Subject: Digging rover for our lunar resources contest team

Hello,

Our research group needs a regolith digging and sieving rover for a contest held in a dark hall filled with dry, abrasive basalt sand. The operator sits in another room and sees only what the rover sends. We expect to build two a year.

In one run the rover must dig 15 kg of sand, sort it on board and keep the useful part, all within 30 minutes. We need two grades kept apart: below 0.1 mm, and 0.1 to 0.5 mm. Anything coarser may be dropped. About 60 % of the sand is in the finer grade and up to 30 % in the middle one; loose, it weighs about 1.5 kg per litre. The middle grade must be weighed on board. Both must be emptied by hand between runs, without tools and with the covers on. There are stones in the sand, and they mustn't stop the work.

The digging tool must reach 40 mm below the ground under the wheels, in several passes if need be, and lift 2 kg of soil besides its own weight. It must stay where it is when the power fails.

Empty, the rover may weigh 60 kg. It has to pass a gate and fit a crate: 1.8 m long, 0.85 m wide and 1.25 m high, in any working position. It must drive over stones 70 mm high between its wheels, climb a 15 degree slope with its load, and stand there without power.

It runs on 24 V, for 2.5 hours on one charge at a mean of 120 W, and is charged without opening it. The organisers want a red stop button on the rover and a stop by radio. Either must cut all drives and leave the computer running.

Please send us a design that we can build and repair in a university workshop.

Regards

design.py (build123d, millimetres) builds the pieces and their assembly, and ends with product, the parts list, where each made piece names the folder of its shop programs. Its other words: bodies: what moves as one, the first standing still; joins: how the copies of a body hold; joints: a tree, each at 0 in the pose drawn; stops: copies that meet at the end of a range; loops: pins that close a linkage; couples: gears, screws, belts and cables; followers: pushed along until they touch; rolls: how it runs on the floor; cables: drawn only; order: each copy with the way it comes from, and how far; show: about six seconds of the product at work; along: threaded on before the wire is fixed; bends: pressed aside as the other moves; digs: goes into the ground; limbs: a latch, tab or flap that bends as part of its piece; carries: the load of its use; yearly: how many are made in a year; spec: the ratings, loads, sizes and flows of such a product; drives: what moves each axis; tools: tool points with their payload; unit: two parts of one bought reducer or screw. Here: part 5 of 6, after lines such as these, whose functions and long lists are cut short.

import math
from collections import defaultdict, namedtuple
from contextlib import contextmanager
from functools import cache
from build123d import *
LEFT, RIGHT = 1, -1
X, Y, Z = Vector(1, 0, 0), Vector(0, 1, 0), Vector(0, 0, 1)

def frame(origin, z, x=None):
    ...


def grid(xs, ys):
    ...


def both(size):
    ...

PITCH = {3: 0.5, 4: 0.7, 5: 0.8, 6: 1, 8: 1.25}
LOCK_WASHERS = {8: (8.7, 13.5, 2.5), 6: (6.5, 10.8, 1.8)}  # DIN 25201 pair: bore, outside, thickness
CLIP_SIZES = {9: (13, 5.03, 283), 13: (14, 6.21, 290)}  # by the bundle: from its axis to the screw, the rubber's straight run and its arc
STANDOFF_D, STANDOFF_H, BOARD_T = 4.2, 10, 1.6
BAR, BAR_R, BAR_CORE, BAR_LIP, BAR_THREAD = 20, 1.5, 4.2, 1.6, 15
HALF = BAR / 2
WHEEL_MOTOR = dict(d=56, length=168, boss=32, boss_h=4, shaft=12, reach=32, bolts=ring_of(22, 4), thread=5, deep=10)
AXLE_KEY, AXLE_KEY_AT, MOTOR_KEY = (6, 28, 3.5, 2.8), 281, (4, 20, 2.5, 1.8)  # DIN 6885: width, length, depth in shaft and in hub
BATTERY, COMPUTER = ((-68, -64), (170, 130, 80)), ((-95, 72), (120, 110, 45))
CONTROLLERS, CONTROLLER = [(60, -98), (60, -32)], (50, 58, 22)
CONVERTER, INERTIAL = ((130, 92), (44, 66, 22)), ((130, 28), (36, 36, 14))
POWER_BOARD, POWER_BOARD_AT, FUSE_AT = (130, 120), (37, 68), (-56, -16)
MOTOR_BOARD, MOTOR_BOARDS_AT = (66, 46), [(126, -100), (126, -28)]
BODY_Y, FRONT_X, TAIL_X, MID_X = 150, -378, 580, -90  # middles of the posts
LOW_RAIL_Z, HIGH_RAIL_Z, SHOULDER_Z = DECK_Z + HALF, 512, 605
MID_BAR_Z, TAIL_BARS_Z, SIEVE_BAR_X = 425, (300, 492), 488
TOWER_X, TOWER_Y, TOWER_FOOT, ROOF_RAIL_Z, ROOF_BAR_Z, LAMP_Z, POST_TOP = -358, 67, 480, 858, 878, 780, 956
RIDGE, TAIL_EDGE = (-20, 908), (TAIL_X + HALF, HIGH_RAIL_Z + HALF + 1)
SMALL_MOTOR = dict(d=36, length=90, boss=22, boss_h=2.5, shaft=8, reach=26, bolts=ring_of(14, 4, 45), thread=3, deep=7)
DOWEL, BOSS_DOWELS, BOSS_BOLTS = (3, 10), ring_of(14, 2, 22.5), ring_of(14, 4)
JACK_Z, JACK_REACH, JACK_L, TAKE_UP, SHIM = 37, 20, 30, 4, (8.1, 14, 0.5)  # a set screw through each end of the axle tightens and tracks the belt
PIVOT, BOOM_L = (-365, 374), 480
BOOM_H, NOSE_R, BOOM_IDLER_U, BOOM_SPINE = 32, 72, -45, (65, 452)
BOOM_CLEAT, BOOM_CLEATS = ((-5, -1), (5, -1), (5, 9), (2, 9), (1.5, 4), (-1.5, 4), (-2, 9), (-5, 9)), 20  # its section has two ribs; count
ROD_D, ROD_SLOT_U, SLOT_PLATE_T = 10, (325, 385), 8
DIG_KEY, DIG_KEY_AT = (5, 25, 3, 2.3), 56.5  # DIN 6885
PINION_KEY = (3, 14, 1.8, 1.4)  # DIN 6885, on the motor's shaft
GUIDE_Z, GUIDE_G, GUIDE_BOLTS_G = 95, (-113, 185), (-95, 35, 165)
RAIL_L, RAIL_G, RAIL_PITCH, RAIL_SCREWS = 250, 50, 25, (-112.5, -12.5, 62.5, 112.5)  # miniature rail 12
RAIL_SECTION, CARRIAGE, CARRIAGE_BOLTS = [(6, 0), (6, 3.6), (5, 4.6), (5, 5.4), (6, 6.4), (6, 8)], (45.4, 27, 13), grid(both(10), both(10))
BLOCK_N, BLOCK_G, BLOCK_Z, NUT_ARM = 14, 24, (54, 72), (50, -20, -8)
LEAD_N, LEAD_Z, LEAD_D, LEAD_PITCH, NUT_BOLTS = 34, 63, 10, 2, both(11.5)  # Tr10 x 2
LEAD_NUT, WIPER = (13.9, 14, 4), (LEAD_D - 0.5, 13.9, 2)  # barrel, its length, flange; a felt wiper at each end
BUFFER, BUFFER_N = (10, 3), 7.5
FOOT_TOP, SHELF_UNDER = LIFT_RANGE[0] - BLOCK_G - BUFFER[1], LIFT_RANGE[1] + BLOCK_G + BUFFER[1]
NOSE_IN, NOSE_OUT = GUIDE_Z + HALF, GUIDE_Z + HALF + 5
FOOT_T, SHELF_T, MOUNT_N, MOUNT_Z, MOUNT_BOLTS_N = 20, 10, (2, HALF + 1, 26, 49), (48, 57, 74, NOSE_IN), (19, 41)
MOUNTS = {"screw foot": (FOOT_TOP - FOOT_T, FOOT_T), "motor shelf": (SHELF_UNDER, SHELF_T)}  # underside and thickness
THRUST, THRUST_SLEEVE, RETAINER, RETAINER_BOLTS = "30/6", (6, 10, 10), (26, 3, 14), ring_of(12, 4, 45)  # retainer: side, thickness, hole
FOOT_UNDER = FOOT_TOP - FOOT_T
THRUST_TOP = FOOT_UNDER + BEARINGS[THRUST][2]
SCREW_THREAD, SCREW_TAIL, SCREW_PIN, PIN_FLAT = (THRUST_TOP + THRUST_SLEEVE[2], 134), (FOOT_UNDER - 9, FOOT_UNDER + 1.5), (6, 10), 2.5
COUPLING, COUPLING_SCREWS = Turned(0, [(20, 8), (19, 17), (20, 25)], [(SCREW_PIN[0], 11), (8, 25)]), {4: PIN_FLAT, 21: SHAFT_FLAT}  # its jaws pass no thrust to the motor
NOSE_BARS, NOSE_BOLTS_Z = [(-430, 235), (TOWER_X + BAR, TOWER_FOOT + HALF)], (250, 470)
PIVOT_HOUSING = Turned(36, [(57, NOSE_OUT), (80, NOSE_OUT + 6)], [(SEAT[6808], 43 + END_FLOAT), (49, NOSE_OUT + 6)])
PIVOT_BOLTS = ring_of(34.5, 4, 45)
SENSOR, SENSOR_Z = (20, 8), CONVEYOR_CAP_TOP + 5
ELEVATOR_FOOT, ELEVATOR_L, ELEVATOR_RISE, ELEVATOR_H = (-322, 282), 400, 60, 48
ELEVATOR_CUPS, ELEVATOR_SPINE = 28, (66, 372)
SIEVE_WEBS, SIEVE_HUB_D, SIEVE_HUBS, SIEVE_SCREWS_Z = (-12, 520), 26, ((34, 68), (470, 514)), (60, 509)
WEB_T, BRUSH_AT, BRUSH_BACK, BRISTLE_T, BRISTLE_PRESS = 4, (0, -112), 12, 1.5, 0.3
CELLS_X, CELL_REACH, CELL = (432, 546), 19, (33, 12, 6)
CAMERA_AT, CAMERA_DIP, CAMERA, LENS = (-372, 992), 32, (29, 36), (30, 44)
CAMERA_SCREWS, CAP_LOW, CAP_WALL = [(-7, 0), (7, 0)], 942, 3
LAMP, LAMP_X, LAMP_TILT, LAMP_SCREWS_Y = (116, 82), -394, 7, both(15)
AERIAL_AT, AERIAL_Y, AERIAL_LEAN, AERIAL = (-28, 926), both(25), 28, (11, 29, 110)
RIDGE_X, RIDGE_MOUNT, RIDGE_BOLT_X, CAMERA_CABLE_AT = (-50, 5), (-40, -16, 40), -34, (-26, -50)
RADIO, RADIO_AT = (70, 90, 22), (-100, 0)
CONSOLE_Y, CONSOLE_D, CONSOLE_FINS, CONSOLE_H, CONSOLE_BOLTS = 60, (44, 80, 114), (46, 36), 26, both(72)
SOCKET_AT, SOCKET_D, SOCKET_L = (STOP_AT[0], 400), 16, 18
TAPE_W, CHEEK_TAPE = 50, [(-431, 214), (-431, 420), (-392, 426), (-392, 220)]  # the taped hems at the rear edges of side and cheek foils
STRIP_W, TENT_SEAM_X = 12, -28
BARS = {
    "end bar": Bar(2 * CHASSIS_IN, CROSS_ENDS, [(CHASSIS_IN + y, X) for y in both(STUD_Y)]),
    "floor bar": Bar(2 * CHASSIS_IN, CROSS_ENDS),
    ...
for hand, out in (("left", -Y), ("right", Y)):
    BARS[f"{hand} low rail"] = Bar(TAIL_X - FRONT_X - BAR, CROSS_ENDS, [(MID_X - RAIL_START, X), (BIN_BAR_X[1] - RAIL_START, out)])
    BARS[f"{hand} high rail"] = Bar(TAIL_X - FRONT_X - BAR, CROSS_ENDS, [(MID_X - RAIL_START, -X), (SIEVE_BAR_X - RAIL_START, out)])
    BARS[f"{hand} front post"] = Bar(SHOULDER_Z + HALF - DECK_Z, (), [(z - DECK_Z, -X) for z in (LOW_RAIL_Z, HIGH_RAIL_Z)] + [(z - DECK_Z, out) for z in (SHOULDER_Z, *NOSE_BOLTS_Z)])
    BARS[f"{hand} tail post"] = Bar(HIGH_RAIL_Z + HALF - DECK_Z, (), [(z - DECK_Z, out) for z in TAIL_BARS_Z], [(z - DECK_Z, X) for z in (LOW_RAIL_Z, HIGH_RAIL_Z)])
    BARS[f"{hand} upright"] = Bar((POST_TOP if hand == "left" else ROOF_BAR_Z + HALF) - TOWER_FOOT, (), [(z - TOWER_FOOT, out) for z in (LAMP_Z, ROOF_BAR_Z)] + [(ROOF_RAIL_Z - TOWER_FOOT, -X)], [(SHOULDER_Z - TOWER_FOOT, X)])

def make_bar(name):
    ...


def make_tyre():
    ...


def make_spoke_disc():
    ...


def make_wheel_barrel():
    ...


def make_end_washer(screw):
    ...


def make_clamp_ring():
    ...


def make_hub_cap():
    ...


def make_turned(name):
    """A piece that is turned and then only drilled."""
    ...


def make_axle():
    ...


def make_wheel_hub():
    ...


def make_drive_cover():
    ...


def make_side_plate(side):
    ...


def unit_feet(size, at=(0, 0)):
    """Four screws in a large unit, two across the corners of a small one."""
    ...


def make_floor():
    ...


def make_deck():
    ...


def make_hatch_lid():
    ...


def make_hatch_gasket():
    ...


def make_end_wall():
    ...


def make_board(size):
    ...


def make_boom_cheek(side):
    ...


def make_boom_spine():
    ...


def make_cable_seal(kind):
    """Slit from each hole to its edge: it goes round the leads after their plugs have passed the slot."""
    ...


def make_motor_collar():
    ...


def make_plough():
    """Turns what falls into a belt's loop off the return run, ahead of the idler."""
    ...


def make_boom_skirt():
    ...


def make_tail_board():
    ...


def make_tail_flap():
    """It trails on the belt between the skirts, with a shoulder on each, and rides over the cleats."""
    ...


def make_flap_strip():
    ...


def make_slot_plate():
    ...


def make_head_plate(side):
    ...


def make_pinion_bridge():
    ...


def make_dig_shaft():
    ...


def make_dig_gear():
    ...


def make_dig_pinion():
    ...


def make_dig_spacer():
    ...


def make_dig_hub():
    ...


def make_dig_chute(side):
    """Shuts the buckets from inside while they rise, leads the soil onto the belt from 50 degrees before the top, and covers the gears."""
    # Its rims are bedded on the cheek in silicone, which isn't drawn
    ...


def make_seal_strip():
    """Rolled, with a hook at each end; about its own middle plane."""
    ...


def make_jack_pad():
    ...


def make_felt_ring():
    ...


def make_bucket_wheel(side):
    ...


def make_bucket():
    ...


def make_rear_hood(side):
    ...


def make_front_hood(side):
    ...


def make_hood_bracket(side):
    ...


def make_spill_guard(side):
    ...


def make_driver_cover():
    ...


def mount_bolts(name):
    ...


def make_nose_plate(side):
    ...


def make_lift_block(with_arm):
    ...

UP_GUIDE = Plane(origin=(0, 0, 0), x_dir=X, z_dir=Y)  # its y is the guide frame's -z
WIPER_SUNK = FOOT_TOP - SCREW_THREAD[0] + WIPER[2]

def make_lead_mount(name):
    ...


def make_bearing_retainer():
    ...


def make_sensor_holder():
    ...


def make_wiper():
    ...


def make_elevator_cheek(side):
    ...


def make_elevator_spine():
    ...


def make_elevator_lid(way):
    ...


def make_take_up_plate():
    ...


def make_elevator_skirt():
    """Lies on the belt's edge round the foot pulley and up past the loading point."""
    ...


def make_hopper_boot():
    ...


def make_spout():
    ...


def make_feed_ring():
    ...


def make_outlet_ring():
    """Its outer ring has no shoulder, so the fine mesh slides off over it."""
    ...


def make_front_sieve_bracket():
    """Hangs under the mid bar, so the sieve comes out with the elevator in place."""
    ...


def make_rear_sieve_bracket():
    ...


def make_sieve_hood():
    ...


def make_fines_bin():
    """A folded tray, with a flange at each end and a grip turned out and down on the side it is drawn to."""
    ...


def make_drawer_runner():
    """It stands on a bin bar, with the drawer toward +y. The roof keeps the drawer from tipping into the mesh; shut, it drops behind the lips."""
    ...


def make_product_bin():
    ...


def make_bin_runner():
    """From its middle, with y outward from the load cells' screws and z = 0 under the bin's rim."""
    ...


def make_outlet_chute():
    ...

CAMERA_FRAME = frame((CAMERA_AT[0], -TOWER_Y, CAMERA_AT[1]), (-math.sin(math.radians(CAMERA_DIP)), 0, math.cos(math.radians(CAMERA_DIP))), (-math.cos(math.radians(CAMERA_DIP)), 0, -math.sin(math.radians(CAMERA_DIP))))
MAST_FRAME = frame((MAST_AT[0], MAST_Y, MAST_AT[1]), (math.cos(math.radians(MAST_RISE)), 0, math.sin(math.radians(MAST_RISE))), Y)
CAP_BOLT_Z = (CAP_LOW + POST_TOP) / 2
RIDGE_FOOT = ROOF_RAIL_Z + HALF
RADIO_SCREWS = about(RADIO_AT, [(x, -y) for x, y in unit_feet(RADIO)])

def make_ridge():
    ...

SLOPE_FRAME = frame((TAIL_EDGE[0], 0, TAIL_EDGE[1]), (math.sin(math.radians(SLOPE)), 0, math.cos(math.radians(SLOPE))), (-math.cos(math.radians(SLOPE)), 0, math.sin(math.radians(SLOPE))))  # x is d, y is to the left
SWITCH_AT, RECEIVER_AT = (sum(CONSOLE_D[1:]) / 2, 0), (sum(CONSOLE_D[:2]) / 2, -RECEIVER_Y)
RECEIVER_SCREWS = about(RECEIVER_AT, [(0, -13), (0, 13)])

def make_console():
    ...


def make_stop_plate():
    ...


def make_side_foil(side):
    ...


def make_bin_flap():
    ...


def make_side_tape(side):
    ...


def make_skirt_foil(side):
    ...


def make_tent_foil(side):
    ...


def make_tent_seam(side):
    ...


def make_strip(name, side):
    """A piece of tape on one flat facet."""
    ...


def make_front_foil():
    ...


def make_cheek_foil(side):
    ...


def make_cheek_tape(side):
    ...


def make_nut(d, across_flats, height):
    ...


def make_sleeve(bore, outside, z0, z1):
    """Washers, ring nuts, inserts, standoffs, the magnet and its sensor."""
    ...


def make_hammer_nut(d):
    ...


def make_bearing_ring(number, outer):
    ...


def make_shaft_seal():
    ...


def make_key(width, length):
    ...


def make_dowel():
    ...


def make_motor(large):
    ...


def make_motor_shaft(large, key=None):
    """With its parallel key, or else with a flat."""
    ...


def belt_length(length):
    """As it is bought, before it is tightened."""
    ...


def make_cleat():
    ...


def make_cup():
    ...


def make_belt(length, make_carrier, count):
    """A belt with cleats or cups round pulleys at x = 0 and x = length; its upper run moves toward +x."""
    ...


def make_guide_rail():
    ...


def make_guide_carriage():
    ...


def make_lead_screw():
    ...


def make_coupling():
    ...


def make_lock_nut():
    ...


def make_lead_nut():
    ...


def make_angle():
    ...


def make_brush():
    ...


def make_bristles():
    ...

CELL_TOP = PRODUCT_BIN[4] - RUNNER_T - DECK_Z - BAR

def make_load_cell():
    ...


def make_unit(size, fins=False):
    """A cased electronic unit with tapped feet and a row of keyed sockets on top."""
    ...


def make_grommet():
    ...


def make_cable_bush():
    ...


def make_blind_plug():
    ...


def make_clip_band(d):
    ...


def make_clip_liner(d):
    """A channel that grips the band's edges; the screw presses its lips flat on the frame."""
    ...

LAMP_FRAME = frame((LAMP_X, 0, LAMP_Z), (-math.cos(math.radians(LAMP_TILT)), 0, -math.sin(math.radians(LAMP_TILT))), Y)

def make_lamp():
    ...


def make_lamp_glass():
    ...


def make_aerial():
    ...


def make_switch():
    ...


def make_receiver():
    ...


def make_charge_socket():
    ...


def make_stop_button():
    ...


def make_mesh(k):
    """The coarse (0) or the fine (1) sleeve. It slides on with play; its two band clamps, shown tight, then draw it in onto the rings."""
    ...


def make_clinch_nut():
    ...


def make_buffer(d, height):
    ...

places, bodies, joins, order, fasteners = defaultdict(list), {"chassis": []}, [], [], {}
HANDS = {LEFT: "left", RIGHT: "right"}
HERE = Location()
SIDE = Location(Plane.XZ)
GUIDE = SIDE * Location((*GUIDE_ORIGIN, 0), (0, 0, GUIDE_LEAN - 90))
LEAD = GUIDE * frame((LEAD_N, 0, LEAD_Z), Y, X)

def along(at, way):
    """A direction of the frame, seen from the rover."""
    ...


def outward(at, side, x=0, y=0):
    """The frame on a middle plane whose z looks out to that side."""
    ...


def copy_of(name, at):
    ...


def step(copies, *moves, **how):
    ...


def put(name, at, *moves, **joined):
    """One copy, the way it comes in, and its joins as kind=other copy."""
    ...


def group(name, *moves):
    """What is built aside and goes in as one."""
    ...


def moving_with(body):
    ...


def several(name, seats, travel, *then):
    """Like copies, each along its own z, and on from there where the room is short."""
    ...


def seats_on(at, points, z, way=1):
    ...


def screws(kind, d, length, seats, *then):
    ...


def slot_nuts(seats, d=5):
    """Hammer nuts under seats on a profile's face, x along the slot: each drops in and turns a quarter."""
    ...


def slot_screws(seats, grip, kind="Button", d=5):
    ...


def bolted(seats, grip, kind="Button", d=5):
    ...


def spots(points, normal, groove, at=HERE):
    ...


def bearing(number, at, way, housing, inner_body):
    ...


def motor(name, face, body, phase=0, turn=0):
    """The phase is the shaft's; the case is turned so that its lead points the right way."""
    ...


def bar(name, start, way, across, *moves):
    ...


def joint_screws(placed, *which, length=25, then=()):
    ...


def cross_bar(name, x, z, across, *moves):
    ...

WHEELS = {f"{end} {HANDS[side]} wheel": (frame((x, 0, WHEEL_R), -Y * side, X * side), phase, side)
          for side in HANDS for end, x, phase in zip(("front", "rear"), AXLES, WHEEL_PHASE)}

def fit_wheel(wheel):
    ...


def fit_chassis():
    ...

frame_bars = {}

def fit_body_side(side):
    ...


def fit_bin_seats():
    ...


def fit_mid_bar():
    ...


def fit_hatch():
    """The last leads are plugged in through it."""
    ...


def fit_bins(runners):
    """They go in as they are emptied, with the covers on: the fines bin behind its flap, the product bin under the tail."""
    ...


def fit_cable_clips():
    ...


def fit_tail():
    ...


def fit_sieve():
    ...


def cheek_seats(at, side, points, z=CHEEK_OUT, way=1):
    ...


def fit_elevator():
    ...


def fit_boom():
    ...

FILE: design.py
# ---- Boom lift

def fit_lead_screw():
    up, rear = along(LEAD, Z), along(LEAD, X)
    mount = lambda name: put(name.capitalize(), GUIDE * Location(UP_GUIDE) * Pos(0, 0, MOUNTS[name][0]))
    with moving_with("lift"):
        nut = put("Lead nut", seat := LEAD * Pos(0, 0, NUT_ARM[1]), up * -30)
        put("Screw wiper", seat * Pos(0, 0, LEAD_NUT[1]), up * 20, glue=nut)
        put("Screw wiper", seat * Pos(0, 0, -LEAD_NUT[2] - WIPER[2]), up * -20, glue=nut)
        screws("Cap", 3, 16, seats_on(LEAD, grid(NUT_BOLTS, [0]), NUT_ARM[2]))
    with group("screw foot", rear * 60):
        foot = mount("screw foot")
        ring = bearing(THRUST, LEAD * Pos(0, 0, FOOT_UNDER), up * -20, foot, "lead screw")
        put("Screw wiper", LEAD * Pos(0, 0, FOOT_TOP - WIPER_SUNK), up * 10, glue=foot)
        put("Buffer", GUIDE * frame((BUFFER_N, FOOT_TOP, LEAD_Z), -Y, X), up * 10, glue=foot)
    screws("Sunk", 5, 16, cheek_seats(SIDE, LEFT, mount_bolts("screw foot"), NOSE_OUT))
    with moving_with("lead screw"):
        put("Thrust sleeve", LEAD * Pos(0, 0, THRUST_TOP), up * 20, rear * 40)
        put("Lead screw", LEAD, up * 280, press=ring)
        put("Lock nut M6", LEAD * frame(Z * FOOT_UNDER, -Z, X), up * -20)
        put("Coupling", coupling := LEAD * Pos(0, 0, SCREW_THREAD[1]), up * 60)
    put("Bearing retainer", LEAD * Pos(0, 0, FOOT_UNDER), up * -20)
    screws("Button", 3, 8, seats_on(LEAD, RETAINER_BOLTS, FOOT_UNDER - RETAINER[1], -1))
    with group("lift motor", up * 70):
        shelf = mount("motor shelf")
        motor("Lift", LEAD * frame(Z * (SHELF_UNDER + SHELF_T), -Z, X), "lead screw")
        screws("Cap", 3, 16, seats_on(LEAD, SMALL_MOTOR["bolts"], SHELF_UNDER, -1))
        put("Buffer", GUIDE * frame((BUFFER_N, SHELF_UNDER, LEAD_Z), Y, X), up * -10, glue=shelf)
    screws("Sunk", 5, 16, cheek_seats(SIDE, LEFT, mount_bolts("motor shelf"), NOSE_OUT))
    with moving_with("lead screw"):
        screws("Set", 4, 6, [coupling * frame((flat + 6, 0, g), X) for g, flat in COUPLING_SCREWS.items()])


def fit_guide(side):
    hand, out, block_at = HANDS[side], -Y * side, outward(GUIDE, side) * Pos(0, 0, BLOCK_Z[0])
    rail = GUIDE * frame((0, RAIL_G, (GUIDE_Z - HALF) * side), -Z * side, Y)
    put("Guide post", GUIDE * frame((0, GUIDE_G[0], GUIDE_Z * side), Y, X))
    with bolted(seats_on(rail, grid(RAIL_SCREWS, [0]), 0), 3.5, "Cap", 3):
        track = copy_of("Guide rail", rail)
        with moving_with("lift"):
            step([track, copy_of("Guide carriage", rail * Pos(-RAIL_G, 0, 0))], out * -30)
    with moving_with("lift"):
        put("Nut block" if side == LEFT else "Lift block", block_at, out * -30)
        screws("Cap", 3, 16, seats_on(block_at, CARRIAGE_BOLTS, 5, -1))
    with bolted(spots([(0, g, NOSE_IN * side) for g in GUIDE_BOLTS_G], Z * side, Y, GUIDE), NOSE_OUT - NOSE_IN, "Sunk"):
        plate = put(f"{hand} nose plate".capitalize(), SIDE, out * 20)
    if side == LEFT:
        fit_lead_screw()
    return plate


def fit_digger():
    plates = {}
    with group("digger", X * -250):
        with moving_with("boom"):
            bosses = fit_boom()
        with moving_with("lift"):
            put("Lift rod", GUIDE, Y * -150)
            several("Lift roller", [outward(GUIDE, side) for side in HANDS], 45)
        for side in HANDS:
            with group(f"{HANDS[side]} guide", Y * side * -110):
                plates[side] = fit_guide(side)
        cross_bar("nose bar", *NOSE_BARS[0], X, Z * -50)
        tower_bar = cross_bar("tower bar", *NOSE_BARS[1], X, Z * 110)
        for side in HANDS:
            pivot, out = outward(SIDE, side, *PIVOT), -Y * side
            screws("Sunk", 5, 16, cheek_seats(SIDE, side, NOSE_BARS, NOSE_OUT))
            with group(f"{HANDS[side]} pivot", out * 110):
                housing = put("Pivot housing", pivot)
                ring = bearing(6808, pivot * Pos(0, 0, PIVOT_HOUSING.start), out * -20, housing, "boom")
            joins.append([ring, bosses[side], "press"])
            flange = PIVOT_HOUSING.outside[-1][1]
            if side == LEFT:
                with group("angle sensor", out * 80):
                    holder = put("Sensor holder", pivot)
                    put("Angle sensor", pivot * Pos(0, 0, SENSOR_Z), out * -20, glue=holder)
            screws("Cap", 4, 16 if side == LEFT else 12, seats_on(pivot, PIVOT_BOLTS, flange + 4 * (side == LEFT)))
            with moving_with("lift"):
                screws("Set", 4, 8, spots([(-ROD_D / 2 - 8, 0, side * sum(BLOCK_Z) / 2)], -X, Y, GUIDE))
    for side in HANDS:
        for z in NOSE_BOLTS_Z:
            put("Nose spacer", outward(SIDE, side, FRONT_X, z), X * -150)
        joint_screws(frame_bars[side]["front"], 3, 4, length=55)
        for seat in cheek_seats(SIDE, side, grid([FRONT_X], NOSE_BOLTS_Z), NOSE_IN, -1):
            put("Nut M5", seat, Y * side * 12)
    return plates


# ---- Tower, roof gear and foil

def fit_tower():
    stays = {z: spots([(x, y, z) for y in both(TOWER_Y)], X, groove) for x, z, groove in ((FRONT_X + HALF, SHOULDER_Z, Y), (TOWER_X + HALF, NOSE_BARS[1][1], Z))}
    with group("tower", Z * 140):
        uprights = [bar("left upright", (TOWER_X, -TOWER_Y, TOWER_FOOT), Z, X)]
        lamp_bar = cross_bar("lamp bar", TOWER_X, LAMP_Z, X, Y * 30)
        cross_bar("roof bar", TOWER_X, ROOF_BAR_Z, X, Y * 30)
        uprights.append(bar("right upright", (TOWER_X, TOWER_Y, TOWER_FOOT), Z, X, Y * 30))
        rails = [bar("roof rail", (TOWER_X + HALF, y, ROOF_RAIL_Z), X, Z, X * 30) for y in both(TOWER_Y)]
        for upright in uprights:
            joint_screws(upright)
        with group("shoulder bar", X * -30):
            cross_bar("cross bar", FRONT_X, SHOULDER_Z, X)
            slot_nuts(stays[SHOULDER_Z])
        slot_screws(stays[SHOULDER_Z], BAR)
        slot_nuts(stays[NOSE_BARS[1][1]])
    slot_screws(stays[NOSE_BARS[1][1]], BAR)
    for side, rail in zip(HANDS, rails):
        joint_screws(frame_bars[side]["front"], 2)
        joint_screws(rail)
    return lamp_bar


def fit_roof_gear():
    with bolted(spots([(RIDGE_BOLT_X, y, RIDGE_FOOT) for y in both(TOWER_Y)], Z, X), 8):
        with group("ridge", Z * 50):
            ridge = put("Ridge", HERE)
            put("Cable bush", frame((*CAMERA_CABLE_AT, RIDGE_FOOT), -Z, X), Z * -15, press=ridge)
            several("Aerial", seats_on(HERE, grid([AERIAL_AT[0]], AERIAL_Y), AERIAL_AT[1]), 20)
            several("Thin nut M6", seats_on(HERE, grid([AERIAL_AT[0]], AERIAL_Y), AERIAL_AT[1] - 3, -1), 70)
            put("Radio", frame((*RADIO_AT, RIDGE_FOOT), -Z, X), Z * -30)
            screws("Button", 4, 10, seats_on(HERE, RADIO_SCREWS, RIDGE_FOOT + 4))
    with bolted(spots([(SIEVE_BAR_X, y, HIGH_RAIL_Z + HALF) for y in CONSOLE_BOLTS], Z, Y), 4):
        with group("console", Z * 40):
            console, off = put("Console", HERE), along(SLOPE_FRAME, Z)
            put("Main switch", SLOPE_FRAME * Pos(*SWITCH_AT, CONSOLE_H), off * 45, snap=console)
            put("Receiver", SLOPE_FRAME * Pos(*RECEIVER_AT, 2), off * 50)
            screws("Button", 3, 12, seats_on(SLOPE_FRAME, RECEIVER_SCREWS, -4, -1))
    return ridge, console


def fit_foil(plates, lamp_bar, ridge, console):
    front = put("Front foil", HERE, X * -60, glue="Left upright-1")
    joins.append([front, "Right upright-1", "glue"])
    step([copy_of("Lamp", HERE), copy_of("Lamp glass", LAMP_FRAME)], X * -50)
    joint_screws(lamp_bar, length=20)
    for side, hand in HANDS.items():
        out = -Y * side
        put(f"{hand} skirt foil".capitalize(), HERE, out * 40, glue=f"{hand} side plate-1".capitalize())
        cheek = put(f"{hand} cheek foil".capitalize(), HERE, out * 80, glue=plates[side])
        put(f"{hand} cheek tape".capitalize(), HERE, out * 60, glue=cheek)
        panel = put(f"{hand} side foil".capitalize(), HERE, out * 40, glue=f"{hand} low rail-1".capitalize())
        put(f"{hand} side tape".capitalize(), HERE, out * 20, glue=panel)
        put(f"{hand} side strip".capitalize(), HERE, out * 20, glue=panel)
        tent = put(f"{hand} tent foil".capitalize(), HERE, out * 120, glue=front)
        joins.extend([foil, f"{hand} {member}-1".capitalize(), "glue"] for foil in (panel, tent) for member in ("high rail", "front post"))
        for tape in ("tent seam", "corner tape", "ridge tape"):
            put(f"{hand} {tape}".capitalize(), HERE, out * 20, glue=tent)
    nose = put("Nose foil", HERE, X * -130, glue="Cross bar-2")
    put("Front tape", HERE, X * -10, Z * 40, glue=front)
    tail = put("Tail foil", frame((TAIL_EDGE[0], 0, 0), X, Y), X * 40)
    slope = put("Slope foil", SLOPE_FRAME, along(SLOPE_FRAME, Z) * 60, glue=console)
    roof = put("Roof foil", HERE, Z * 4, X * -60, Z * 100, glue="Roof bar-1")
    joins.extend([foil, other, "glue"] for foil in (slope, roof) for other in (ridge, "Left tent foil-1", "Right tent foil-1"))
    for side, hand in HANDS.items():
        put(f"{hand} wing strip".capitalize(), HERE, Y * side * -40, glue=nose)
        joins.append([tail, f"{hand} tail post-1".capitalize(), "glue"])
    with bolted(spots([(TOWER_X, -TOWER_Y - HALF, CAP_BOLT_Z)], -Y, Z), CAP_WALL):
        with group("camera", Z * 30):
            mount = put("Camera mount", HERE)
            put("Camera", CAMERA_FRAME, along(CAMERA_FRAME, Z) * 40)
            screws("Cap", 3, 8, seats_on(CAMERA_FRAME, CAMERA_SCREWS, -CAMERA[0] / 2 - 4, -1))
            put("Mast", MAST_FRAME, along(MAST_FRAME, Z) * 70, glue=mount)


def fit_rover():
    fit_chassis()
    for side in HANDS:
        fit_body_side(side)
    runners = fit_bin_seats()
    fit_mid_bar()
    fit_elevator()
    plates = fit_digger()
    for y in both(TOWER_Y):
        bar("rear upright", (MID_X, y, MID_BAR_Z + HALF), Z, X, Z * 260)
    for k, y in enumerate(both(TOWER_Y)):
        joint_screws(("mid bar", places["Mid bar"][0]), k, then=(X * -30, Y * 3 * y))
    lamp_bar = fit_tower()
    fit_cable_clips()
    fit_sieve()
    fit_tail()
    roof_gear = fit_roof_gear()
    for wheel in WHEELS:
        fit_wheel(wheel)
    fit_hatch()
    fit_foil(plates, lamp_bar, *roof_gear)
    fit_bins(runners)


fit_rover()


# ======== Pieces


def kinds(material, finish, *names, **more):
    return {name: {"folder": name.lower().replace(" ", "_").replace("-", "_"), "material": material, "finish": finish, **more} for name in names}


def pair(*names):
    return [f"{hand} {name}" for name in names for hand in ("Left", "Right")]


def unit(name, material, finish, grams, threads=(), **more):
    return {"bought": name, "material": material, "finish": finish, "grams": grams, **({"threads": list(threads)} if threads else {}), **more}


def thread(d, start, end, male=False, pitch=None):
    return {"male": male, "d": d, "pitch": pitch or PITCH[d], "from": list(start), "to": list(end)}


def tapped(d, points, z0, z1):
    return [thread(d, (x, y, z0), (x, y, z1)) for x, y in points]


def gear_motor(name, rating, grams, m=SMALL_MOTOR):
    sold_as = f"planetary gear motor {m['d']} mm 24 V {rating}, with encoder and flying lead"
    return {f"{name} motor": unit(sold_as, "mild steel", "steel", grams, tapped(m["thread"], m["bolts"], 0, -m["deep"])),
            f"{name} motor shaft": unit(sold_as, "steel C45", "steel", 40 if m is WHEEL_MOTOR else 13)}


def cased(name, size, finish, grams):
    return unit(name, "ABS" if "plastic" in finish else "aluminium 6061-T6", finish, grams, tapped(4, unit_feet(size), 0, 8))


BLACK_BARS = [*pair("front post", "high rail"), "Roof rail", "Roof bar"]
MADE = {
    **kinds("aluminium 6063-T6", "aluminium", *[name.capitalize() for name in BARS], "Boom spine", "Elevator spine", "Mast"),
    **kinds("aluminium 6063-T6", "black paint", *BLACK_BARS),
    **kinds("aluminium 6061-T6", "aluminium", *pair("boom cheek", "elevator cheek", "head plate"), "Spoke disc", "Slot plate", "Lift block", "Nut block", "Screw foot", "Motor shelf", "Stop plate",
            "Motor sleeve", "Bearing housing", "Axle spacer", "Wheel hub", "Bearing boss", "Boss cap", "Conveyor cap", "Drive pulley", "Idler pulley", "Pivot housing",
            "Sieve shaft", "Dig spacer", "Dig hub", "Pinion bridge", "Bridge pillar", "Take-up plate", "Bearing retainer"),
    **kinds("aluminium 5052-H32", "aluminium", "Floor", "Deck", "Hatch lid", "Sieve hood", "Fines bin", "Tail board", "Flap strip"),
    **kinds("aluminium 6061-T6", "#2c2c30 paint", *pair("side plate", "nose plate"), "Nose spacer"),
    **kinds("aluminium 5052-H32", "#2c2c30 paint", "End wall"),
    **kinds("steel C45", "steel", "Axle", "Dig shaft"),
    **kinds("case-hardening steel 16MnCr5", "steel", "Dig gear", "Dig pinion"),
    **kinds("stainless steel 304", "steel", "Axle washer", "Dig washer", "Seal strip"),
    **kinds("stainless steel 303", "steel", "Idler axle", "Lift rod"),
    **kinds("PA12", "#74746e plastic", "Tyre", *pair("bucket wheel", "chute"), "Console", "Hopper boot", "Spout", "Feed ring", "Outlet ring", "Front sieve bracket", "Rear sieve bracket",
            "Sensor holder", "Outlet chute", "Bin runner", "Drawer runner", "Plough"),
    **kinds("acetal (POM)", "black plastic", "Lift roller"),
    **kinds("PA12", "black plastic", "Wheel barrel", "Clamp ring", "Hub cap", "Bucket", *pair("rear hood", "hood bracket", "spill guard"), "Ridge"),
    **kinds("PA12", "white plastic", *pair("front hood"), "Driver cover", "Camera mount"),
    **kinds("PA12", "#6f7468 plastic", "Drive cover"),
    **kinds("PA12", "#3c3c42 plastic", "Product bin"),
    **kinds("acrylic", "clear", "Upper lid", "Lower lid"),
    **kinds("felt", "grey felt", "Felt ring", "Boom skirt", "Elevator skirt", "Screw wiper", "Hatch gasket", "Jack pad", "Motor collar"),
    **kinds("rubber", "black rubber", "Tail flap", "Single cable seal", "Twin cable seal"),
    **kinds("PET", "gold", *pair("side foil", "skirt foil", "tent foil", "cheek foil"), "Roof foil", "Slope foil", "Tail foil", "Front foil", "Nose foil", "Bin flap", flexible=True),  # the film is bought metallised
    **kinds("FR4", "green", "Power board", "Motor board"),
}
GUIDE_SET, LEAD_SET = "profile rail and carriage miniature 12, long, 250 long, 3.72 kN", "lead screw Tr10 x 2 with machined ends and bronze flange nut"
FLOODLIGHT, STOP = "LED floodlight 24 V 10 W", "emergency stop button 22 mm with mushroom head, 2 NC"
BRUSH, SOCKET = "strip brush 524 long, nylon bristles potted in an aluminium back", "panel socket M16 for the charger, 30 V 10 A, with dust cap"
P_CLIP = "P-clip {} mm, band 12 wide, rubber-lined steel, M5"
BOUGHT = {
    **fasteners,
    **gear_motor("Wheel", "70 W, 120:1, 25 rpm, 12 N m, 0.2 N m power-off brake 24 V 6 W", 1800, WHEEL_MOTOR),
    **gear_motor("Dig", "28 W, 71:1, 60 rpm, 3.1 N m, keyed shaft", 420),
    **gear_motor("Lift", "40 W, 12:1, 375 rpm, 0.8 N m", 390),
    **{name: entry for load in ("Belt", "Elevator") for name, entry in gear_motor(load, "40 W, 45:1, 100 rpm, 3 N m", 420).items()},
    **gear_motor("Sieve", "20 W, 100:1, 40 rpm, 3 N m", 420),
    **{f"Bearing {number} {ring} ring": {"bought": f"BEARING {number}"} for number in (6004, 6002, 6801, 608, 688) for ring in ("inner", "outer")},
    **{f"Bearing 6808 {ring} ring": unit("thin ball bearing 6808-2RS, 40 x 52 x 7", "bearing steel 100Cr6", "steel", grams) for ring, grams in (("inner", 13), ("outer", 20))},
    **{f"Hammer nut M{d}": unit(f"hammer nut for profile 20, slot 6, M{d}, steel", "mild steel", "zinc steel", 1, tapped(d, [(0, 0)], 1.3, -3.1)) for d in (3, 5)},
    **{f"Lock washer M{d}": unit(f"wedge lock washer pair DIN 25201 M{d}", "steel C45", "zinc steel", 1) for d in LOCK_WASHERS},
    **{f"Screw bearing {ring} ring": unit("double-row angular contact ball bearing 30/6-2RS, 6 x 17 x 9", "bearing steel 100Cr6", "steel", grams) for ring, grams in (("inner", 3), ("outer", 7))},
    "Thrust sleeve": unit("hardened sleeve IR 6 x 10 x 10", "bearing steel 100Cr6", "steel", 4),
    "Coupling": unit("jaw coupling 20 x 25 with polyurethane spider, bores 6 and 8, 3 N m", "aluminium 6061-T6", "aluminium", 16, [thread(4, (10, 0, g), (flat + 0.5, 0, g)) for g, flat in COUPLING_SCREWS.items()]),
    "Washer M5": {"bought": "ISO7089 M5"}, "Dowel": {"bought": f"ISO2338 {DOWEL[0]}x{DOWEL[1]}"}, "Nut M5": {"bought": "ISO4032 M5"}, "Thin nut M6": {"bought": "ISO4035 M6"},
    "Lock nut M6": {"bought": "ISO7040 M6"},
    "Shim": unit("shim ring DIN 988 8 x 14 x 0.5", "steel C45", "steel", 0.4),
    **{name: unit(f"amber adhesive tape {TAPE_W} wide, fibre-reinforced, cut to length", "PET", "#a8741c plastic", 4, flexible=True) for name in pair("side tape", "cheek tape")},
    **{name: unit(f"{colour} adhesive tape {STRIP_W} wide, cut to length", "PET", finish, 1, flexible=True) for colour, finish, names in (
        ("amber", "#a8741c plastic", [*pair("side strip", "wing strip"), "Front tape"]), ("black", "black plastic", pair("corner tape", "ridge tape")), ("metallised", "gold", pair("tent seam"))) for name in names},
    "Insert M3": {"bought": "INSERT M3x4"}, "Insert M5": {"bought": "INSERT M5x8"}, "Standoff": {"bought": "STANDOFF M3x10"}, "Buffer": {"bought": "FOOT 10x3"},
    "Clinch nut M3": {"bought": "CLINCH M3"},
    "Axle key": unit("round-ended parallel key 6 x 6 x 28, C45", "steel C45", "steel", 8),
    "Dig key": unit("round-ended parallel key 5 x 5 x 25, C45", "steel C45", "steel", 5),
    "Shaft seal": unit("rotary shaft seal 30 x 47 x 7, type A, nbr", "rubber NBR", "black rubber", 12),
    "Grommet": unit("slit rubber grommet for a 20 mm hole, 20 x 15, 2 mm panel", "rubber", "black rubber", 2, flexible=True),
    "Cable bush": unit("slit rubber push-in grommet for a 10 mm hole, bore 5", "rubber", "black rubber", 1, flexible=True),
    "Blind plug": unit("rubber blanking plug for a 4 mm hole", "rubber", "black rubber", 0.1),
    **{f"Cable clip {d} band": unit(P_CLIP.format(d), "zinc steel", "zinc steel", grams) for d, grams in zip(CLIP_SIZES, (5.2, 6.1))},
    **{f"Cable clip {d} liner": unit(P_CLIP.format(d), "rubber", "black rubber", grams, flexible=True) for d, grams in zip(CLIP_SIZES, (1, 1.4))},
    "Corner bracket": unit("die-cast corner bracket for profile 20", "aluminium A380", "aluminium", 8),
    "Guide rail": unit(GUIDE_SET, "bearing steel 100Cr6", "steel", 162),
    "Guide carriage": unit(GUIDE_SET, "bearing steel 100Cr6", "steel", 54, tapped(3, CARRIAGE_BOLTS, CARRIAGE[2], CARRIAGE[2] - 3.5)),
    "Lead screw": unit(LEAD_SET, "steel C45", "steel", 110, [thread(6, *[(0, 0, g) for g in SCREW_TAIL[::-1]], True)]),
    "Lead nut": unit(LEAD_SET, "phosphor bronze", "bronze", 22, tapped(3, grid(NUT_BOLTS, [0]), 0, -4)),
    "Boom belt": unit(f"conveyor belt 56 wide, one polyester ply, 8 N/mm at 1 %, with spiral lacing and welded cleats, {belt_length(BOOM_L - BOOM_IDLER_U)} long", "TPU", "#55564f rubber", 195),
    "Elevator belt": unit(f"conveyor belt 56 wide, one polyester ply, 8 N/mm at 1 %, with spiral lacing and cups welded along one line, {belt_length(ELEVATOR_L)} long", "TPU", "#55564f rubber", 240),
    "Coarse mesh": unit("woven wire sieve sleeve 120 x 450, 500 um, with a band clamp at each end", "stainless steel 304", "steel", 206),
    "Fine mesh": unit("woven wire sieve sleeve 180 x 450, 100 um on a backing mesh, with a band clamp at each end", "stainless steel 304", "steel", 304),
    "Brush": unit(BRUSH, "aluminium 6063-T6", "aluminium", 180,
                  tapped(4, [BRUSH_AT], SIEVE_WEBS[0] + WEB_T, SIEVE_WEBS[0] + WEB_T + 12) + tapped(4, [BRUSH_AT], SIEVE_WEBS[1] - WEB_T, SIEVE_WEBS[1] - WEB_T - 12)),
    "Bristles": unit(BRUSH, "PA6", "black plastic", 10, flexible=True),
    "Load cell": unit("bending beam load cell 5 kg with digital output", "aluminium 7075-T6", "aluminium", 8, tapped(4, [(CELL_REACH, 0)], CELL_TOP, 1.5)),
    "Magnet": unit("neodymium disc magnet 6 x 3, N35, diametrically magnetised, nickel-plated", "NdFeB", "steel", 0.6),
    "Angle sensor": unit("sealed magnetic angle sensor 20 mm, 14 bit, 5 V", "PBT-GF30", "black plastic", 6),
    "Battery": cased("lithium-ion pack 24 V 20 Ah in a hard case with M4 feet, with protection board and thermistor, 40 A", BATTERY[1], "black plastic", 3100),
    "Computer": cased("fanless embedded computer 12 V 25 W with CAN, Ethernet, isolated outputs and isolated IEC 61131-2 type 3 inputs", COMPUTER[1], "black paint", 750),
    "Wheel controller": cased("two-channel DC motor controller 24 V 2 x 15 A with encoder inputs and CAN", CONTROLLER, "black paint", 80),
    "Converter": cased("DC-DC converter 24 V to 12 V 5 A", CONVERTER[1], "aluminium", 110),
    "Inertial unit": cased("inertial measurement unit 5 V with CAN", INERTIAL[1], "black paint", 25),
    "Radio": cased("WLAN radio 12 V 6 W with two aerial sockets", RADIO, "black plastic", 160),
    "Aerial": unit("hinged rod aerial 2.4 and 5 GHz on an M6 stud", "ABS", "black plastic", 16, [thread(6, (0, 0, 0), (0, 0, -9), True)]),
    "Camera": unit("machine-vision camera 12 V 3 W with C-mount lens", "aluminium 6061-T6", "black paint", 130, tapped(3, CAMERA_SCREWS, -CAMERA[0] / 2, 5 - CAMERA[0] / 2)),
    "Lamp": unit(FLOODLIGHT, "aluminium A380", "#55565c paint", 260, [thread(5, (TOWER_X - HALF, y, LAMP_Z), (TOWER_X - HALF - 9, y, LAMP_Z)) for y in LAMP_SCREWS_Y]),
    "Lamp glass": unit(FLOODLIGHT, "glass", "clear", 27),
    "Main switch": unit("rocker switch 24 V 35 A, snap-in 19 x 28", "PA6", "black plastic", 14),
    "Receiver": unit("radio stop receiver 24 V with NC contact", "ABS", "#d8cdbd plastic", 45, tapped(3, [(x - RECEIVER_AT[0], y - RECEIVER_AT[1]) for x, y in RECEIVER_SCREWS], 0, 8)),
    "Charge socket": unit(SOCKET, "PA6", "black plastic", 10, [thread(SOCKET_D, (0, 0, 0), (0, 0, -10), True, 1)]),
    "Socket nut": unit(SOCKET, "PA6", "black plastic", 1, [thread(SOCKET_D, (0, 0, 0), (0, 0, -4), False, 1)]),
    "Stop button": unit(STOP, "PA6", "red plastic", 52, [thread(22, (0, 0, 0), (0, 0, -13), True, 1.5)]),
    "Stop button nut": unit(STOP, "PA6", "grey plastic", 4, [thread(22, (0, 0, 0), (0, 0, -6), False, 1.5)]),
}

if __name__ == "__main__":
    assembly = Compound(children=[
        *[at * make_side_plate(LEFT) for at in places["Left side plate"]],  # Left side plate
        *[at * make_turned("motor sleeve") for at in places["Motor sleeve"]],  # Motor sleeve
        *[at * make_motor(True) for at in places["Wheel motor"]],  # Wheel motor

        *[at * make_motor_shaft(True, MOTOR_KEY) for at in places["Wheel motor shaft"]],  # Wheel motor shaft
        *[at * make_turned("bearing housing") for at in places["Bearing housing"]],  # Bearing housing
        *[at * make_bearing_ring(6004, True) for at in places["Bearing 6004 outer ring"]],  # Bearing 6004 outer ring
        *[at * make_bearing_ring(6004, False) for at in places["Bearing 6004 inner ring"]],  # Bearing 6004 inner ring
        *[at * make_axle() for at in places["Axle"]],  # Axle
        *[at * make_turned("axle spacer") for at in places["Axle spacer"]],  # Axle spacer
        *[at * make_key(*AXLE_KEY[:2]) for at in places["Axle key"]],  # Axle key
        *[at * make_shaft_seal() for at in places["Shaft seal"]],  # Shaft seal
        *[at * make_bar("end bar") for at in places["End bar"]],  # End bar
        *[at * make_bar("end stud") for at in places["End stud"]],  # End stud
        *[at * make_bar("corner post") for at in places["Corner post"]],  # Corner post
        *[at * make_hammer_nut(5) for at in places["Hammer nut M5"]],  # Hammer nut M5
        *[at * make_end_wall() for at in places["End wall"]],  # End wall
        *[at * make_bar("floor bar") for at in places["Floor bar"]],  # Floor bar
        *[at * make_side_plate(RIGHT) for at in places["Right side plate"]],  # Right side plate
        *[at * make_deck() for at in places["Deck"]],  # Deck
        *[at * make_clinch_nut() for at in places["Clinch nut M3"]],  # Clinch nut M3
        *[at * make_grommet() for at in places["Grommet"]],  # Grommet
        *[at * make_floor() for at in places["Floor"]],  # Floor
        *[at * make_sleeve(3, STANDOFF_D, 0, STANDOFF_H) for at in places["Standoff"]],  # Standoff
        *[at * make_board(POWER_BOARD) for at in places["Power board"]],  # Power board
        *[at * make_board(MOTOR_BOARD) for at in places["Motor board"]],  # Motor board
        *[at * make_unit(BATTERY[1]) for at in places["Battery"]],  # Battery
        *[at * make_unit(COMPUTER[1], True) for at in places["Computer"]],  # Computer
        *[at * make_unit(CONTROLLER) for at in places["Wheel controller"]],  # Wheel controller
        *[at * make_unit(CONVERTER[1], True) for at in places["Converter"]],  # Converter
        *[at * make_unit(INERTIAL[1]) for at in places["Inertial unit"]],  # Inertial unit
        *[at * make_bar("left low rail") for at in places["Left low rail"]],  # Left low rail
        *[at * make_bar("mid post") for at in places["Mid post"]],  # Mid post
        *[at * make_bar("left high rail") for at in places["Left high rail"]],  # Left high rail
        *[at * make_bar("left front post") for at in places["Left front post"]],  # Left front post
        *[at * make_bar("left tail post") for at in places["Left tail post"]],  # Left tail post
        *[at * make_sleeve(5.3, 10, 0, 1) for at in places["Washer M5"]],  # Washer M5
        *[at * make_bar("right low rail") for at in places["Right low rail"]],  # Right low rail
        *[at * make_bar("right high rail") for at in places["Right high rail"]],  # Right high rail
        *[at * make_bar("right front post") for at in places["Right front post"]],  # Right front post
        *[at * make_bar("right tail post") for at in places["Right tail post"]],  # Right tail post
        *[at * make_bar("cross bar") for at in places["Cross bar"]],  # Cross bar
        *[at * make_load_cell() for at in places["Load cell"]],  # Load cell
        *[at * make_bin_runner() for at in places["Bin runner"]],  # Bin runner
        *[at * make_drawer_runner() for at in places["Drawer runner"]],  # Drawer runner
        *[at * make_bar("mid bar") for at in places["Mid bar"]],  # Mid bar
        *[at * make_elevator_cheek(RIGHT) for at in places["Right elevator cheek"]],  # Right elevator cheek
        *[at * make_elevator_skirt() for at in places["Elevator skirt"]],  # Elevator skirt
        *[at * make_turned("bearing boss") for at in places["Bearing boss"]],  # Bearing boss
        *[at * make_bearing_ring(6801, True) for at in places["Bearing 6801 outer ring"]],  # Bearing 6801 outer ring
        *[at * make_bearing_ring(6801, False) for at in places["Bearing 6801 inner ring"]],  # Bearing 6801 inner ring
        *[at * make_dowel() for at in places["Dowel"]],  # Dowel
        *[at * make_motor(False) for at in places["Elevator motor"]],  # Elevator motor
        *[at * make_motor_shaft(False) for at in places["Elevator motor shaft"]],  # Elevator motor shaft
        *[at * make_turned("drive pulley") for at in places["Drive pulley"]],  # Drive pulley
        *[at * make_elevator_spine() for at in places["Elevator spine"]],  # Elevator spine
        *[at * make_turned("idler pulley") for at in places["Idler pulley"]],  # Idler pulley
        *[at * make_turned("idler axle") for at in places["Idler axle"]],  # Idler axle
        *[at * make_bearing_ring(608, True) for at in places["Bearing 608 outer ring"]],  # Bearing 608 outer ring
        *[at * make_bearing_ring(608, False) for at in places["Bearing 608 inner ring"]],  # Bearing 608 inner ring
        *[at * make_sleeve(*SHIM[:2], 0, SHIM[2]) for at in places["Shim"]],  # Shim
        *[at * make_plough() for at in places["Plough"]],  # Plough
        *[at * make_belt(ELEVATOR_L, make_cup, ELEVATOR_CUPS) for at in places["Elevator belt"]],  # Elevator belt
        *[at * make_elevator_lid(1) for at in places["Upper lid"]],  # Upper lid
        *[at * make_elevator_lid(-1) for at in places["Lower lid"]],  # Lower lid
        *[at * make_hopper_boot() for at in places["Hopper boot"]],  # Hopper boot
        *[at * make_spout() for at in places["Spout"]],  # Spout
        *[at * make_blind_plug() for at in places["Blind plug"]],  # Blind plug
        *[at * make_elevator_cheek(LEFT) for at in places["Left elevator cheek"]],  # Left elevator cheek
        *[at * make_turned("boss cap") for at in places["Boss cap"]],  # Boss cap
        *[at * make_turned("conveyor cap") for at in places["Conveyor cap"]],  # Conveyor cap
        *[at * make_take_up_plate() for at in places["Take-up plate"]],  # Take-up plate
        *[at * make_angle() for at in places["Corner bracket"]],  # Corner bracket
        *[at * make_nut(5, 8, 4.7) for at in places["Nut M5"]],  # Nut M5
        *[at * make_boom_cheek(RIGHT) for at in places["Right boom cheek"]],  # Right boom cheek
        *[at * make_motor(False) for at in places["Belt motor"]],  # Belt motor
        *[at * make_motor_shaft(False) for at in places["Belt motor shaft"]],  # Belt motor shaft
        *[at * make_head_plate(RIGHT) for at in places["Right head plate"]],  # Right head plate
        *[at * make_bearing_ring(6002, True) for at in places["Bearing 6002 outer ring"]],  # Bearing 6002 outer ring
        *[at * make_bearing_ring(6002, False) for at in places["Bearing 6002 inner ring"]],  # Bearing 6002 inner ring
        *[at * make_boom_skirt() for at in places["Boom skirt"]],  # Boom skirt
        *[at * make_motor(False) for at in places["Dig motor"]],  # Dig motor
        *[at * make_motor_shaft(False, PINION_KEY) for at in places["Dig motor shaft"]],  # Dig motor shaft
        *[at * make_dig_pinion() for at in places["Dig pinion"]],  # Dig pinion
        *[at * make_dig_shaft() for at in places["Dig shaft"]],  # Dig shaft
        *[at * make_boom_spine() for at in places["Boom spine"]],  # Boom spine
        *[at * make_belt(BOOM_L - BOOM_IDLER_U, make_cleat, BOOM_CLEATS) for at in places["Boom belt"]],  # Boom belt
        *[at * make_tail_board() for at in places["Tail board"]],  # Tail board
        *[at * make_tail_flap() for at in places["Tail flap"]],  # Tail flap
        *[at * make_flap_strip() for at in places["Flap strip"]],  # Flap strip
        *[at * make_boom_cheek(LEFT) for at in places["Left boom cheek"]],  # Left boom cheek
        *[at * make_head_plate(LEFT) for at in places["Left head plate"]],  # Left head plate
        *[at * make_sleeve(0, 6, 0, 3) for at in places["Magnet"]],  # Magnet
        *[at * make_motor_collar() for at in places["Motor collar"]],  # Motor collar
        *[at * make_jack_pad() for at in places["Jack pad"]],  # Jack pad
        *[at * make_slot_plate() for at in places["Slot plate"]],  # Slot plate
        *[at * make_key(*DIG_KEY[:2]) for at in places["Dig key"]],  # Dig key
        *[at * make_dig_spacer() for at in places["Dig spacer"]],  # Dig spacer
        *[at * make_dig_chute(LEFT) for at in places["Left chute"]],  # Left chute
        *[at * make_felt_ring() for at in places["Felt ring"]],  # Felt ring
        *[at * make_seal_strip() for at in places["Seal strip"]],  # Seal strip
        *[at * make_bucket_wheel(LEFT) for at in places["Left bucket wheel"]],  # Left bucket wheel
        *[at * make_sleeve(5, 6, -8, 0) for at in places["Insert M5"]],  # Insert M5
        *[at * make_dig_hub() for at in places["Dig hub"]],  # Dig hub
        *[at * make_sleeve(3, 4, -4, 0) for at in places["Insert M3"]],  # Insert M3
        *[at * make_bucket() for at in places["Bucket"]],  # Bucket
        *[at * make_end_washer(6) for at in places["Dig washer"]],  # Dig washer
        *[at * make_sleeve(*LOCK_WASHERS[6][:2], 0, LOCK_WASHERS[6][2]) for at in places["Lock washer M6"]],  # Lock washer M6
        *[at * make_rear_hood(LEFT) for at in places["Left rear hood"]],  # Left rear hood
        *[at * make_hood_bracket(LEFT) for at in places["Left hood bracket"]],  # Left hood bracket
        *[at * make_front_hood(LEFT) for at in places["Left front hood"]],  # Left front hood
        *[at * make_spill_guard(LEFT) for at in places["Left spill guard"]],  # Left spill guard
        *[at * make_cable_bush() for at in places["Cable bush"]],  # Cable bush
        *[at * make_cable_seal("single") for at in places["Single cable seal"]],  # Single cable seal
        *[at * make_cable_seal("twin") for at in places["Twin cable seal"]],  # Twin cable seal
        *[at * make_dig_gear() for at in places["Dig gear"]],  # Dig gear
        *[at * make_turned("bridge pillar") for at in places["Bridge pillar"]],  # Bridge pillar
        *[at * make_pinion_bridge() for at in places["Pinion bridge"]],  # Pinion bridge
        *[at * make_bearing_ring(688, True) for at in places["Bearing 688 outer ring"]],  # Bearing 688 outer ring
        *[at * make_bearing_ring(688, False) for at in places["Bearing 688 inner ring"]],  # Bearing 688 inner ring
        *[at * make_dig_chute(RIGHT) for at in places["Right chute"]],  # Right chute
        *[at * make_bucket_wheel(RIGHT) for at in places["Right bucket wheel"]],  # Right bucket wheel
        *[at * make_rear_hood(RIGHT) for at in places["Right rear hood"]],  # Right rear hood
        *[at * make_hood_bracket(RIGHT) for at in places["Right hood bracket"]],  # Right hood bracket
        *[at * make_front_hood(RIGHT) for at in places["Right front hood"]],  # Right front hood
        *[at * make_spill_guard(RIGHT) for at in places["Right spill guard"]],  # Right spill guard
        *[at * make_driver_cover() for at in places["Driver cover"]],  # Driver cover
        *[at * make_turned("lift rod") for at in places["Lift rod"]],  # Lift rod
        *[at * make_turned("lift roller") for at in places["Lift roller"]],  # Lift roller
        *[at * make_bar("guide post") for at in places["Guide post"]],  # Guide post
        *[at * make_hammer_nut(3) for at in places["Hammer nut M3"]],  # Hammer nut M3
        *[at * make_guide_rail() for at in places["Guide rail"]],  # Guide rail
        *[at * make_guide_carriage() for at in places["Guide carriage"]],  # Guide carriage
        *[at * make_lift_block(True) for at in places["Nut block"]],  # Nut block
        *[at * make_nose_plate(LEFT) for at in places["Left nose plate"]],  # Left nose plate
        *[at * make_lead_nut() for at in places["Lead nut"]],  # Lead nut
        *[at * make_wiper() for at in places["Screw wiper"]],  # Screw wiper
        *[at * make_lead_mount("screw foot") for at in places["Screw foot"]],  # Screw foot
        *[at * make_buffer(*BUFFER) for at in places["Buffer"]],  # Buffer
        *[at * make_lead_screw() for at in places["Lead screw"]],  # Lead screw
        *[at * make_bearing_ring(THRUST, True) for at in places["Screw bearing outer ring"]],  # Screw bearing outer ring
        *[at * make_bearing_ring(THRUST, False) for at in places["Screw bearing inner ring"]],  # Screw bearing inner ring
        *[at * make_sleeve(*THRUST_SLEEVE[:2], 0, THRUST_SLEEVE[2]) for at in places["Thrust sleeve"]],  # Thrust sleeve
        *[at * make_lock_nut() for at in places["Lock nut M6"]],  # Lock nut M6
        *[at * make_bearing_retainer() for at in places["Bearing retainer"]],  # Bearing retainer
        *[at * make_coupling() for at in places["Coupling"]],  # Coupling
        *[at * make_lead_mount("motor shelf") for at in places["Motor shelf"]],  # Motor shelf
        *[at * make_motor(False) for at in places["Lift motor"]],  # Lift motor
        *[at * make_motor_shaft(False) for at in places["Lift motor shaft"]],  # Lift motor shaft
        *[at * make_lift_block(False) for at in places["Lift block"]],  # Lift block
        *[at * make_nose_plate(RIGHT) for at in places["Right nose plate"]],  # Right nose plate
        *[at * make_bar("nose bar") for at in places["Nose bar"]],  # Nose bar
        *[at * make_bar("tower bar") for at in places["Tower bar"]],  # Tower bar
        *[at * make_turned("pivot housing") for at in places["Pivot housing"]],  # Pivot housing
        *[at * make_bearing_ring(6808, True) for at in places["Bearing 6808 outer ring"]],  # Bearing 6808 outer ring
        *[at * make_bearing_ring(6808, False) for at in places["Bearing 6808 inner ring"]],  # Bearing 6808 inner ring
        *[at * make_sensor_holder() for at in places["Sensor holder"]],  # Sensor holder
        *[at * make_sleeve(0, SENSOR[0], 0, SENSOR[1]) for at in places["Angle sensor"]],  # Angle sensor
        *[at * make_turned("nose spacer") for at in places["Nose spacer"]],  # Nose spacer
        *[at * make_bar("rear upright") for at in places["Rear upright"]],  # Rear upright
        *[at * make_bar("left upright") for at in places["Left upright"]],  # Left upright
        *[at * make_bar("lamp bar") for at in places["Lamp bar"]],  # Lamp bar
        *[at * make_bar("roof bar") for at in places["Roof bar"]],  # Roof bar
        *[at * make_bar("right upright") for at in places["Right upright"]],  # Right upright
        *[at * make_bar("roof rail") for at in places["Roof rail"]],  # Roof rail
        *[at * make_clip_band(9) for at in places["Cable clip 9 band"]],  # Cable clip 9 band
        *[at * make_clip_liner(9) for at in places["Cable clip 9 liner"]],  # Cable clip 9 liner
        *[at * make_clip_band(13) for at in places["Cable clip 13 band"]],  # Cable clip 13 band
        *[at * make_clip_liner(13) for at in places["Cable clip 13 liner"]],  # Cable clip 13 liner
        *[at * make_turned("sieve shaft") for at in places["Sieve shaft"]],  # Sieve shaft
        *[at * make_feed_ring() for at in places["Feed ring"]],  # Feed ring
        *[at * make_mesh(0) for at in places["Coarse mesh"]],  # Coarse mesh
        *[at * make_outlet_ring() for at in places["Outlet ring"]],  # Outlet ring
        *[at * make_mesh(1) for at in places["Fine mesh"]],  # Fine mesh
        *[at * make_front_sieve_bracket() for at in places["Front sieve bracket"]],  # Front sieve bracket
        *[at * make_rear_sieve_bracket() for at in places["Rear sieve bracket"]],  # Rear sieve bracket
        *[at * make_motor(False) for at in places["Sieve motor"]],  # Sieve motor
        *[at * make_motor_shaft(False) for at in places["Sieve motor shaft"]],  # Sieve motor shaft
        *[at * make_bristles() for at in places["Bristles"]],  # Bristles
        *[at * make_brush() for at in places["Brush"]],  # Brush
        *[at * make_sieve_hood() for at in places["Sieve hood"]],  # Sieve hood
        *[at * make_outlet_chute() for at in places["Outlet chute"]],  # Outlet chute
        *[at * make_stop_plate() for at in places["Stop plate"]],  # Stop plate
        *[at * make_stop_button() for at in places["Stop button"]],  # Stop button
        *[at * make_sleeve(22, 29, -6, 0) for at in places["Stop button nut"]],  # Stop button nut
        *[at * make_charge_socket() for at in places["Charge socket"]],  # Charge socket
        *[at * make_sleeve(SOCKET_D, 22, -4, 0) for at in places["Socket nut"]],  # Socket nut
        *[at * make_ridge() for at in places["Ridge"]],  # Ridge
        *[at * make_aerial() for at in places["Aerial"]],  # Aerial
        *[at * make_nut(6, 10, 3) for at in places["Thin nut M6"]],  # Thin nut M6
        *[at * make_unit(RADIO) for at in places["Radio"]],  # Radio
        *[at * make_console() for at in places["Console"]],  # Console
        *[at * make_switch() for at in places["Main switch"]],  # Main switch
        *[at * make_receiver() for at in places["Receiver"]],  # Receiver
        *[at * make_drive_cover() for at in places["Drive cover"]],  # Drive cover
        *[at * make_wheel_hub() for at in places["Wheel hub"]],  # Wheel hub
        *[at * make_end_washer(8) for at in places["Axle washer"]],  # Axle washer
        *[at * make_sleeve(*LOCK_WASHERS[8][:2], 0, LOCK_WASHERS[8][2]) for at in places["Lock washer M8"]],  # Lock washer M8
        *[at * make_wheel_barrel() for at in places["Wheel barrel"]],  # Wheel barrel
        *[at * make_spoke_disc() for at in places["Spoke disc"]],  # Spoke disc
        *[at * make_tyre() for at in places["Tyre"]],  # Tyre
        *[at * make_clamp_ring() for at in places["Clamp ring"]],  # Clamp ring
        *[at * make_hub_cap() for at in places["Hub cap"]],  # Hub cap
        *[at * make_hatch_lid() for at in places["Hatch lid"]],  # Hatch lid
        *[at * make_hatch_gasket() for at in places["Hatch gasket"]],  # Hatch gasket
        *[at * make_fines_bin() for at in places["Fines bin"]],  # Fines bin
        *[at * make_product_bin() for at in places["Product bin"]],  # Product bin
        *[at * make_bin_flap() for at in places["Bin flap"]],  # Bin flap
        *[at * make_front_foil() for at in places["Front foil"]],  # Front foil
        *[at * make_lamp() for at in places["Lamp"]],  # Lamp
        *[at * make_lamp_glass() for at in places["Lamp glass"]],  # Lamp glass
        *[at * make_skirt_foil(LEFT) for at in places["Left skirt foil"]],  # Left skirt foil
        *[at * make_cheek_foil(LEFT) for at in places["Left cheek foil"]],  # Left cheek foil
        *[at * make_cheek_tape(LEFT) for at in places["Left cheek tape"]],  # Left cheek tape
        *[at * make_side_foil(LEFT) for at in places["Left side foil"]],  # Left side foil
        *[at * make_side_tape(LEFT) for at in places["Left side tape"]],  # Left side tape
        *[at * make_tent_foil(LEFT) for at in places["Left tent foil"]],  # Left tent foil
        *[at * make_tent_seam(LEFT) for at in places["Left tent seam"]],  # Left tent seam
        *[at * make_strip("side strip", LEFT) for at in places["Left side strip"]],  # Left side strip
        *[at * make_strip("corner tape", LEFT) for at in places["Left corner tape"]],  # Left corner tape
        *[at * make_strip("ridge tape", LEFT) for at in places["Left ridge tape"]],  # Left ridge tape
        *[at * make_strip("wing strip", LEFT) for at in places["Left wing strip"]],  # Left wing strip
        *[at * make_skirt_foil(RIGHT) for at in places["Right skirt foil"]],  # Right skirt foil
        *[at * make_cheek_foil(RIGHT) for at in places["Right cheek foil"]],  # Right cheek foil
        *[at * make_cheek_tape(RIGHT) for at in places["Right cheek tape"]],  # Right cheek tape
        *[at * make_side_foil(RIGHT) for at in places["Right side foil"]],  # Right side foil
        *[at * make_side_tape(RIGHT) for at in places["Right side tape"]],  # Right side tape
        *[at * make_tent_foil(RIGHT) for at in places["Right tent foil"]],  # Right tent foil
        *[at * make_tent_seam(RIGHT) for at in places["Right tent seam"]],  # Right tent seam
        *[at * make_strip("side strip", RIGHT) for at in places["Right side strip"]],  # Right side strip
        *[at * make_strip("corner tape", RIGHT) for at in places["Right corner tape"]],  # Right corner tape
        *[at * make_strip("ridge tape", RIGHT) for at in places["Right ridge tape"]],  # Right ridge tape
        *[at * make_strip("wing strip", RIGHT) for at in places["Right wing strip"]],  # Right wing strip
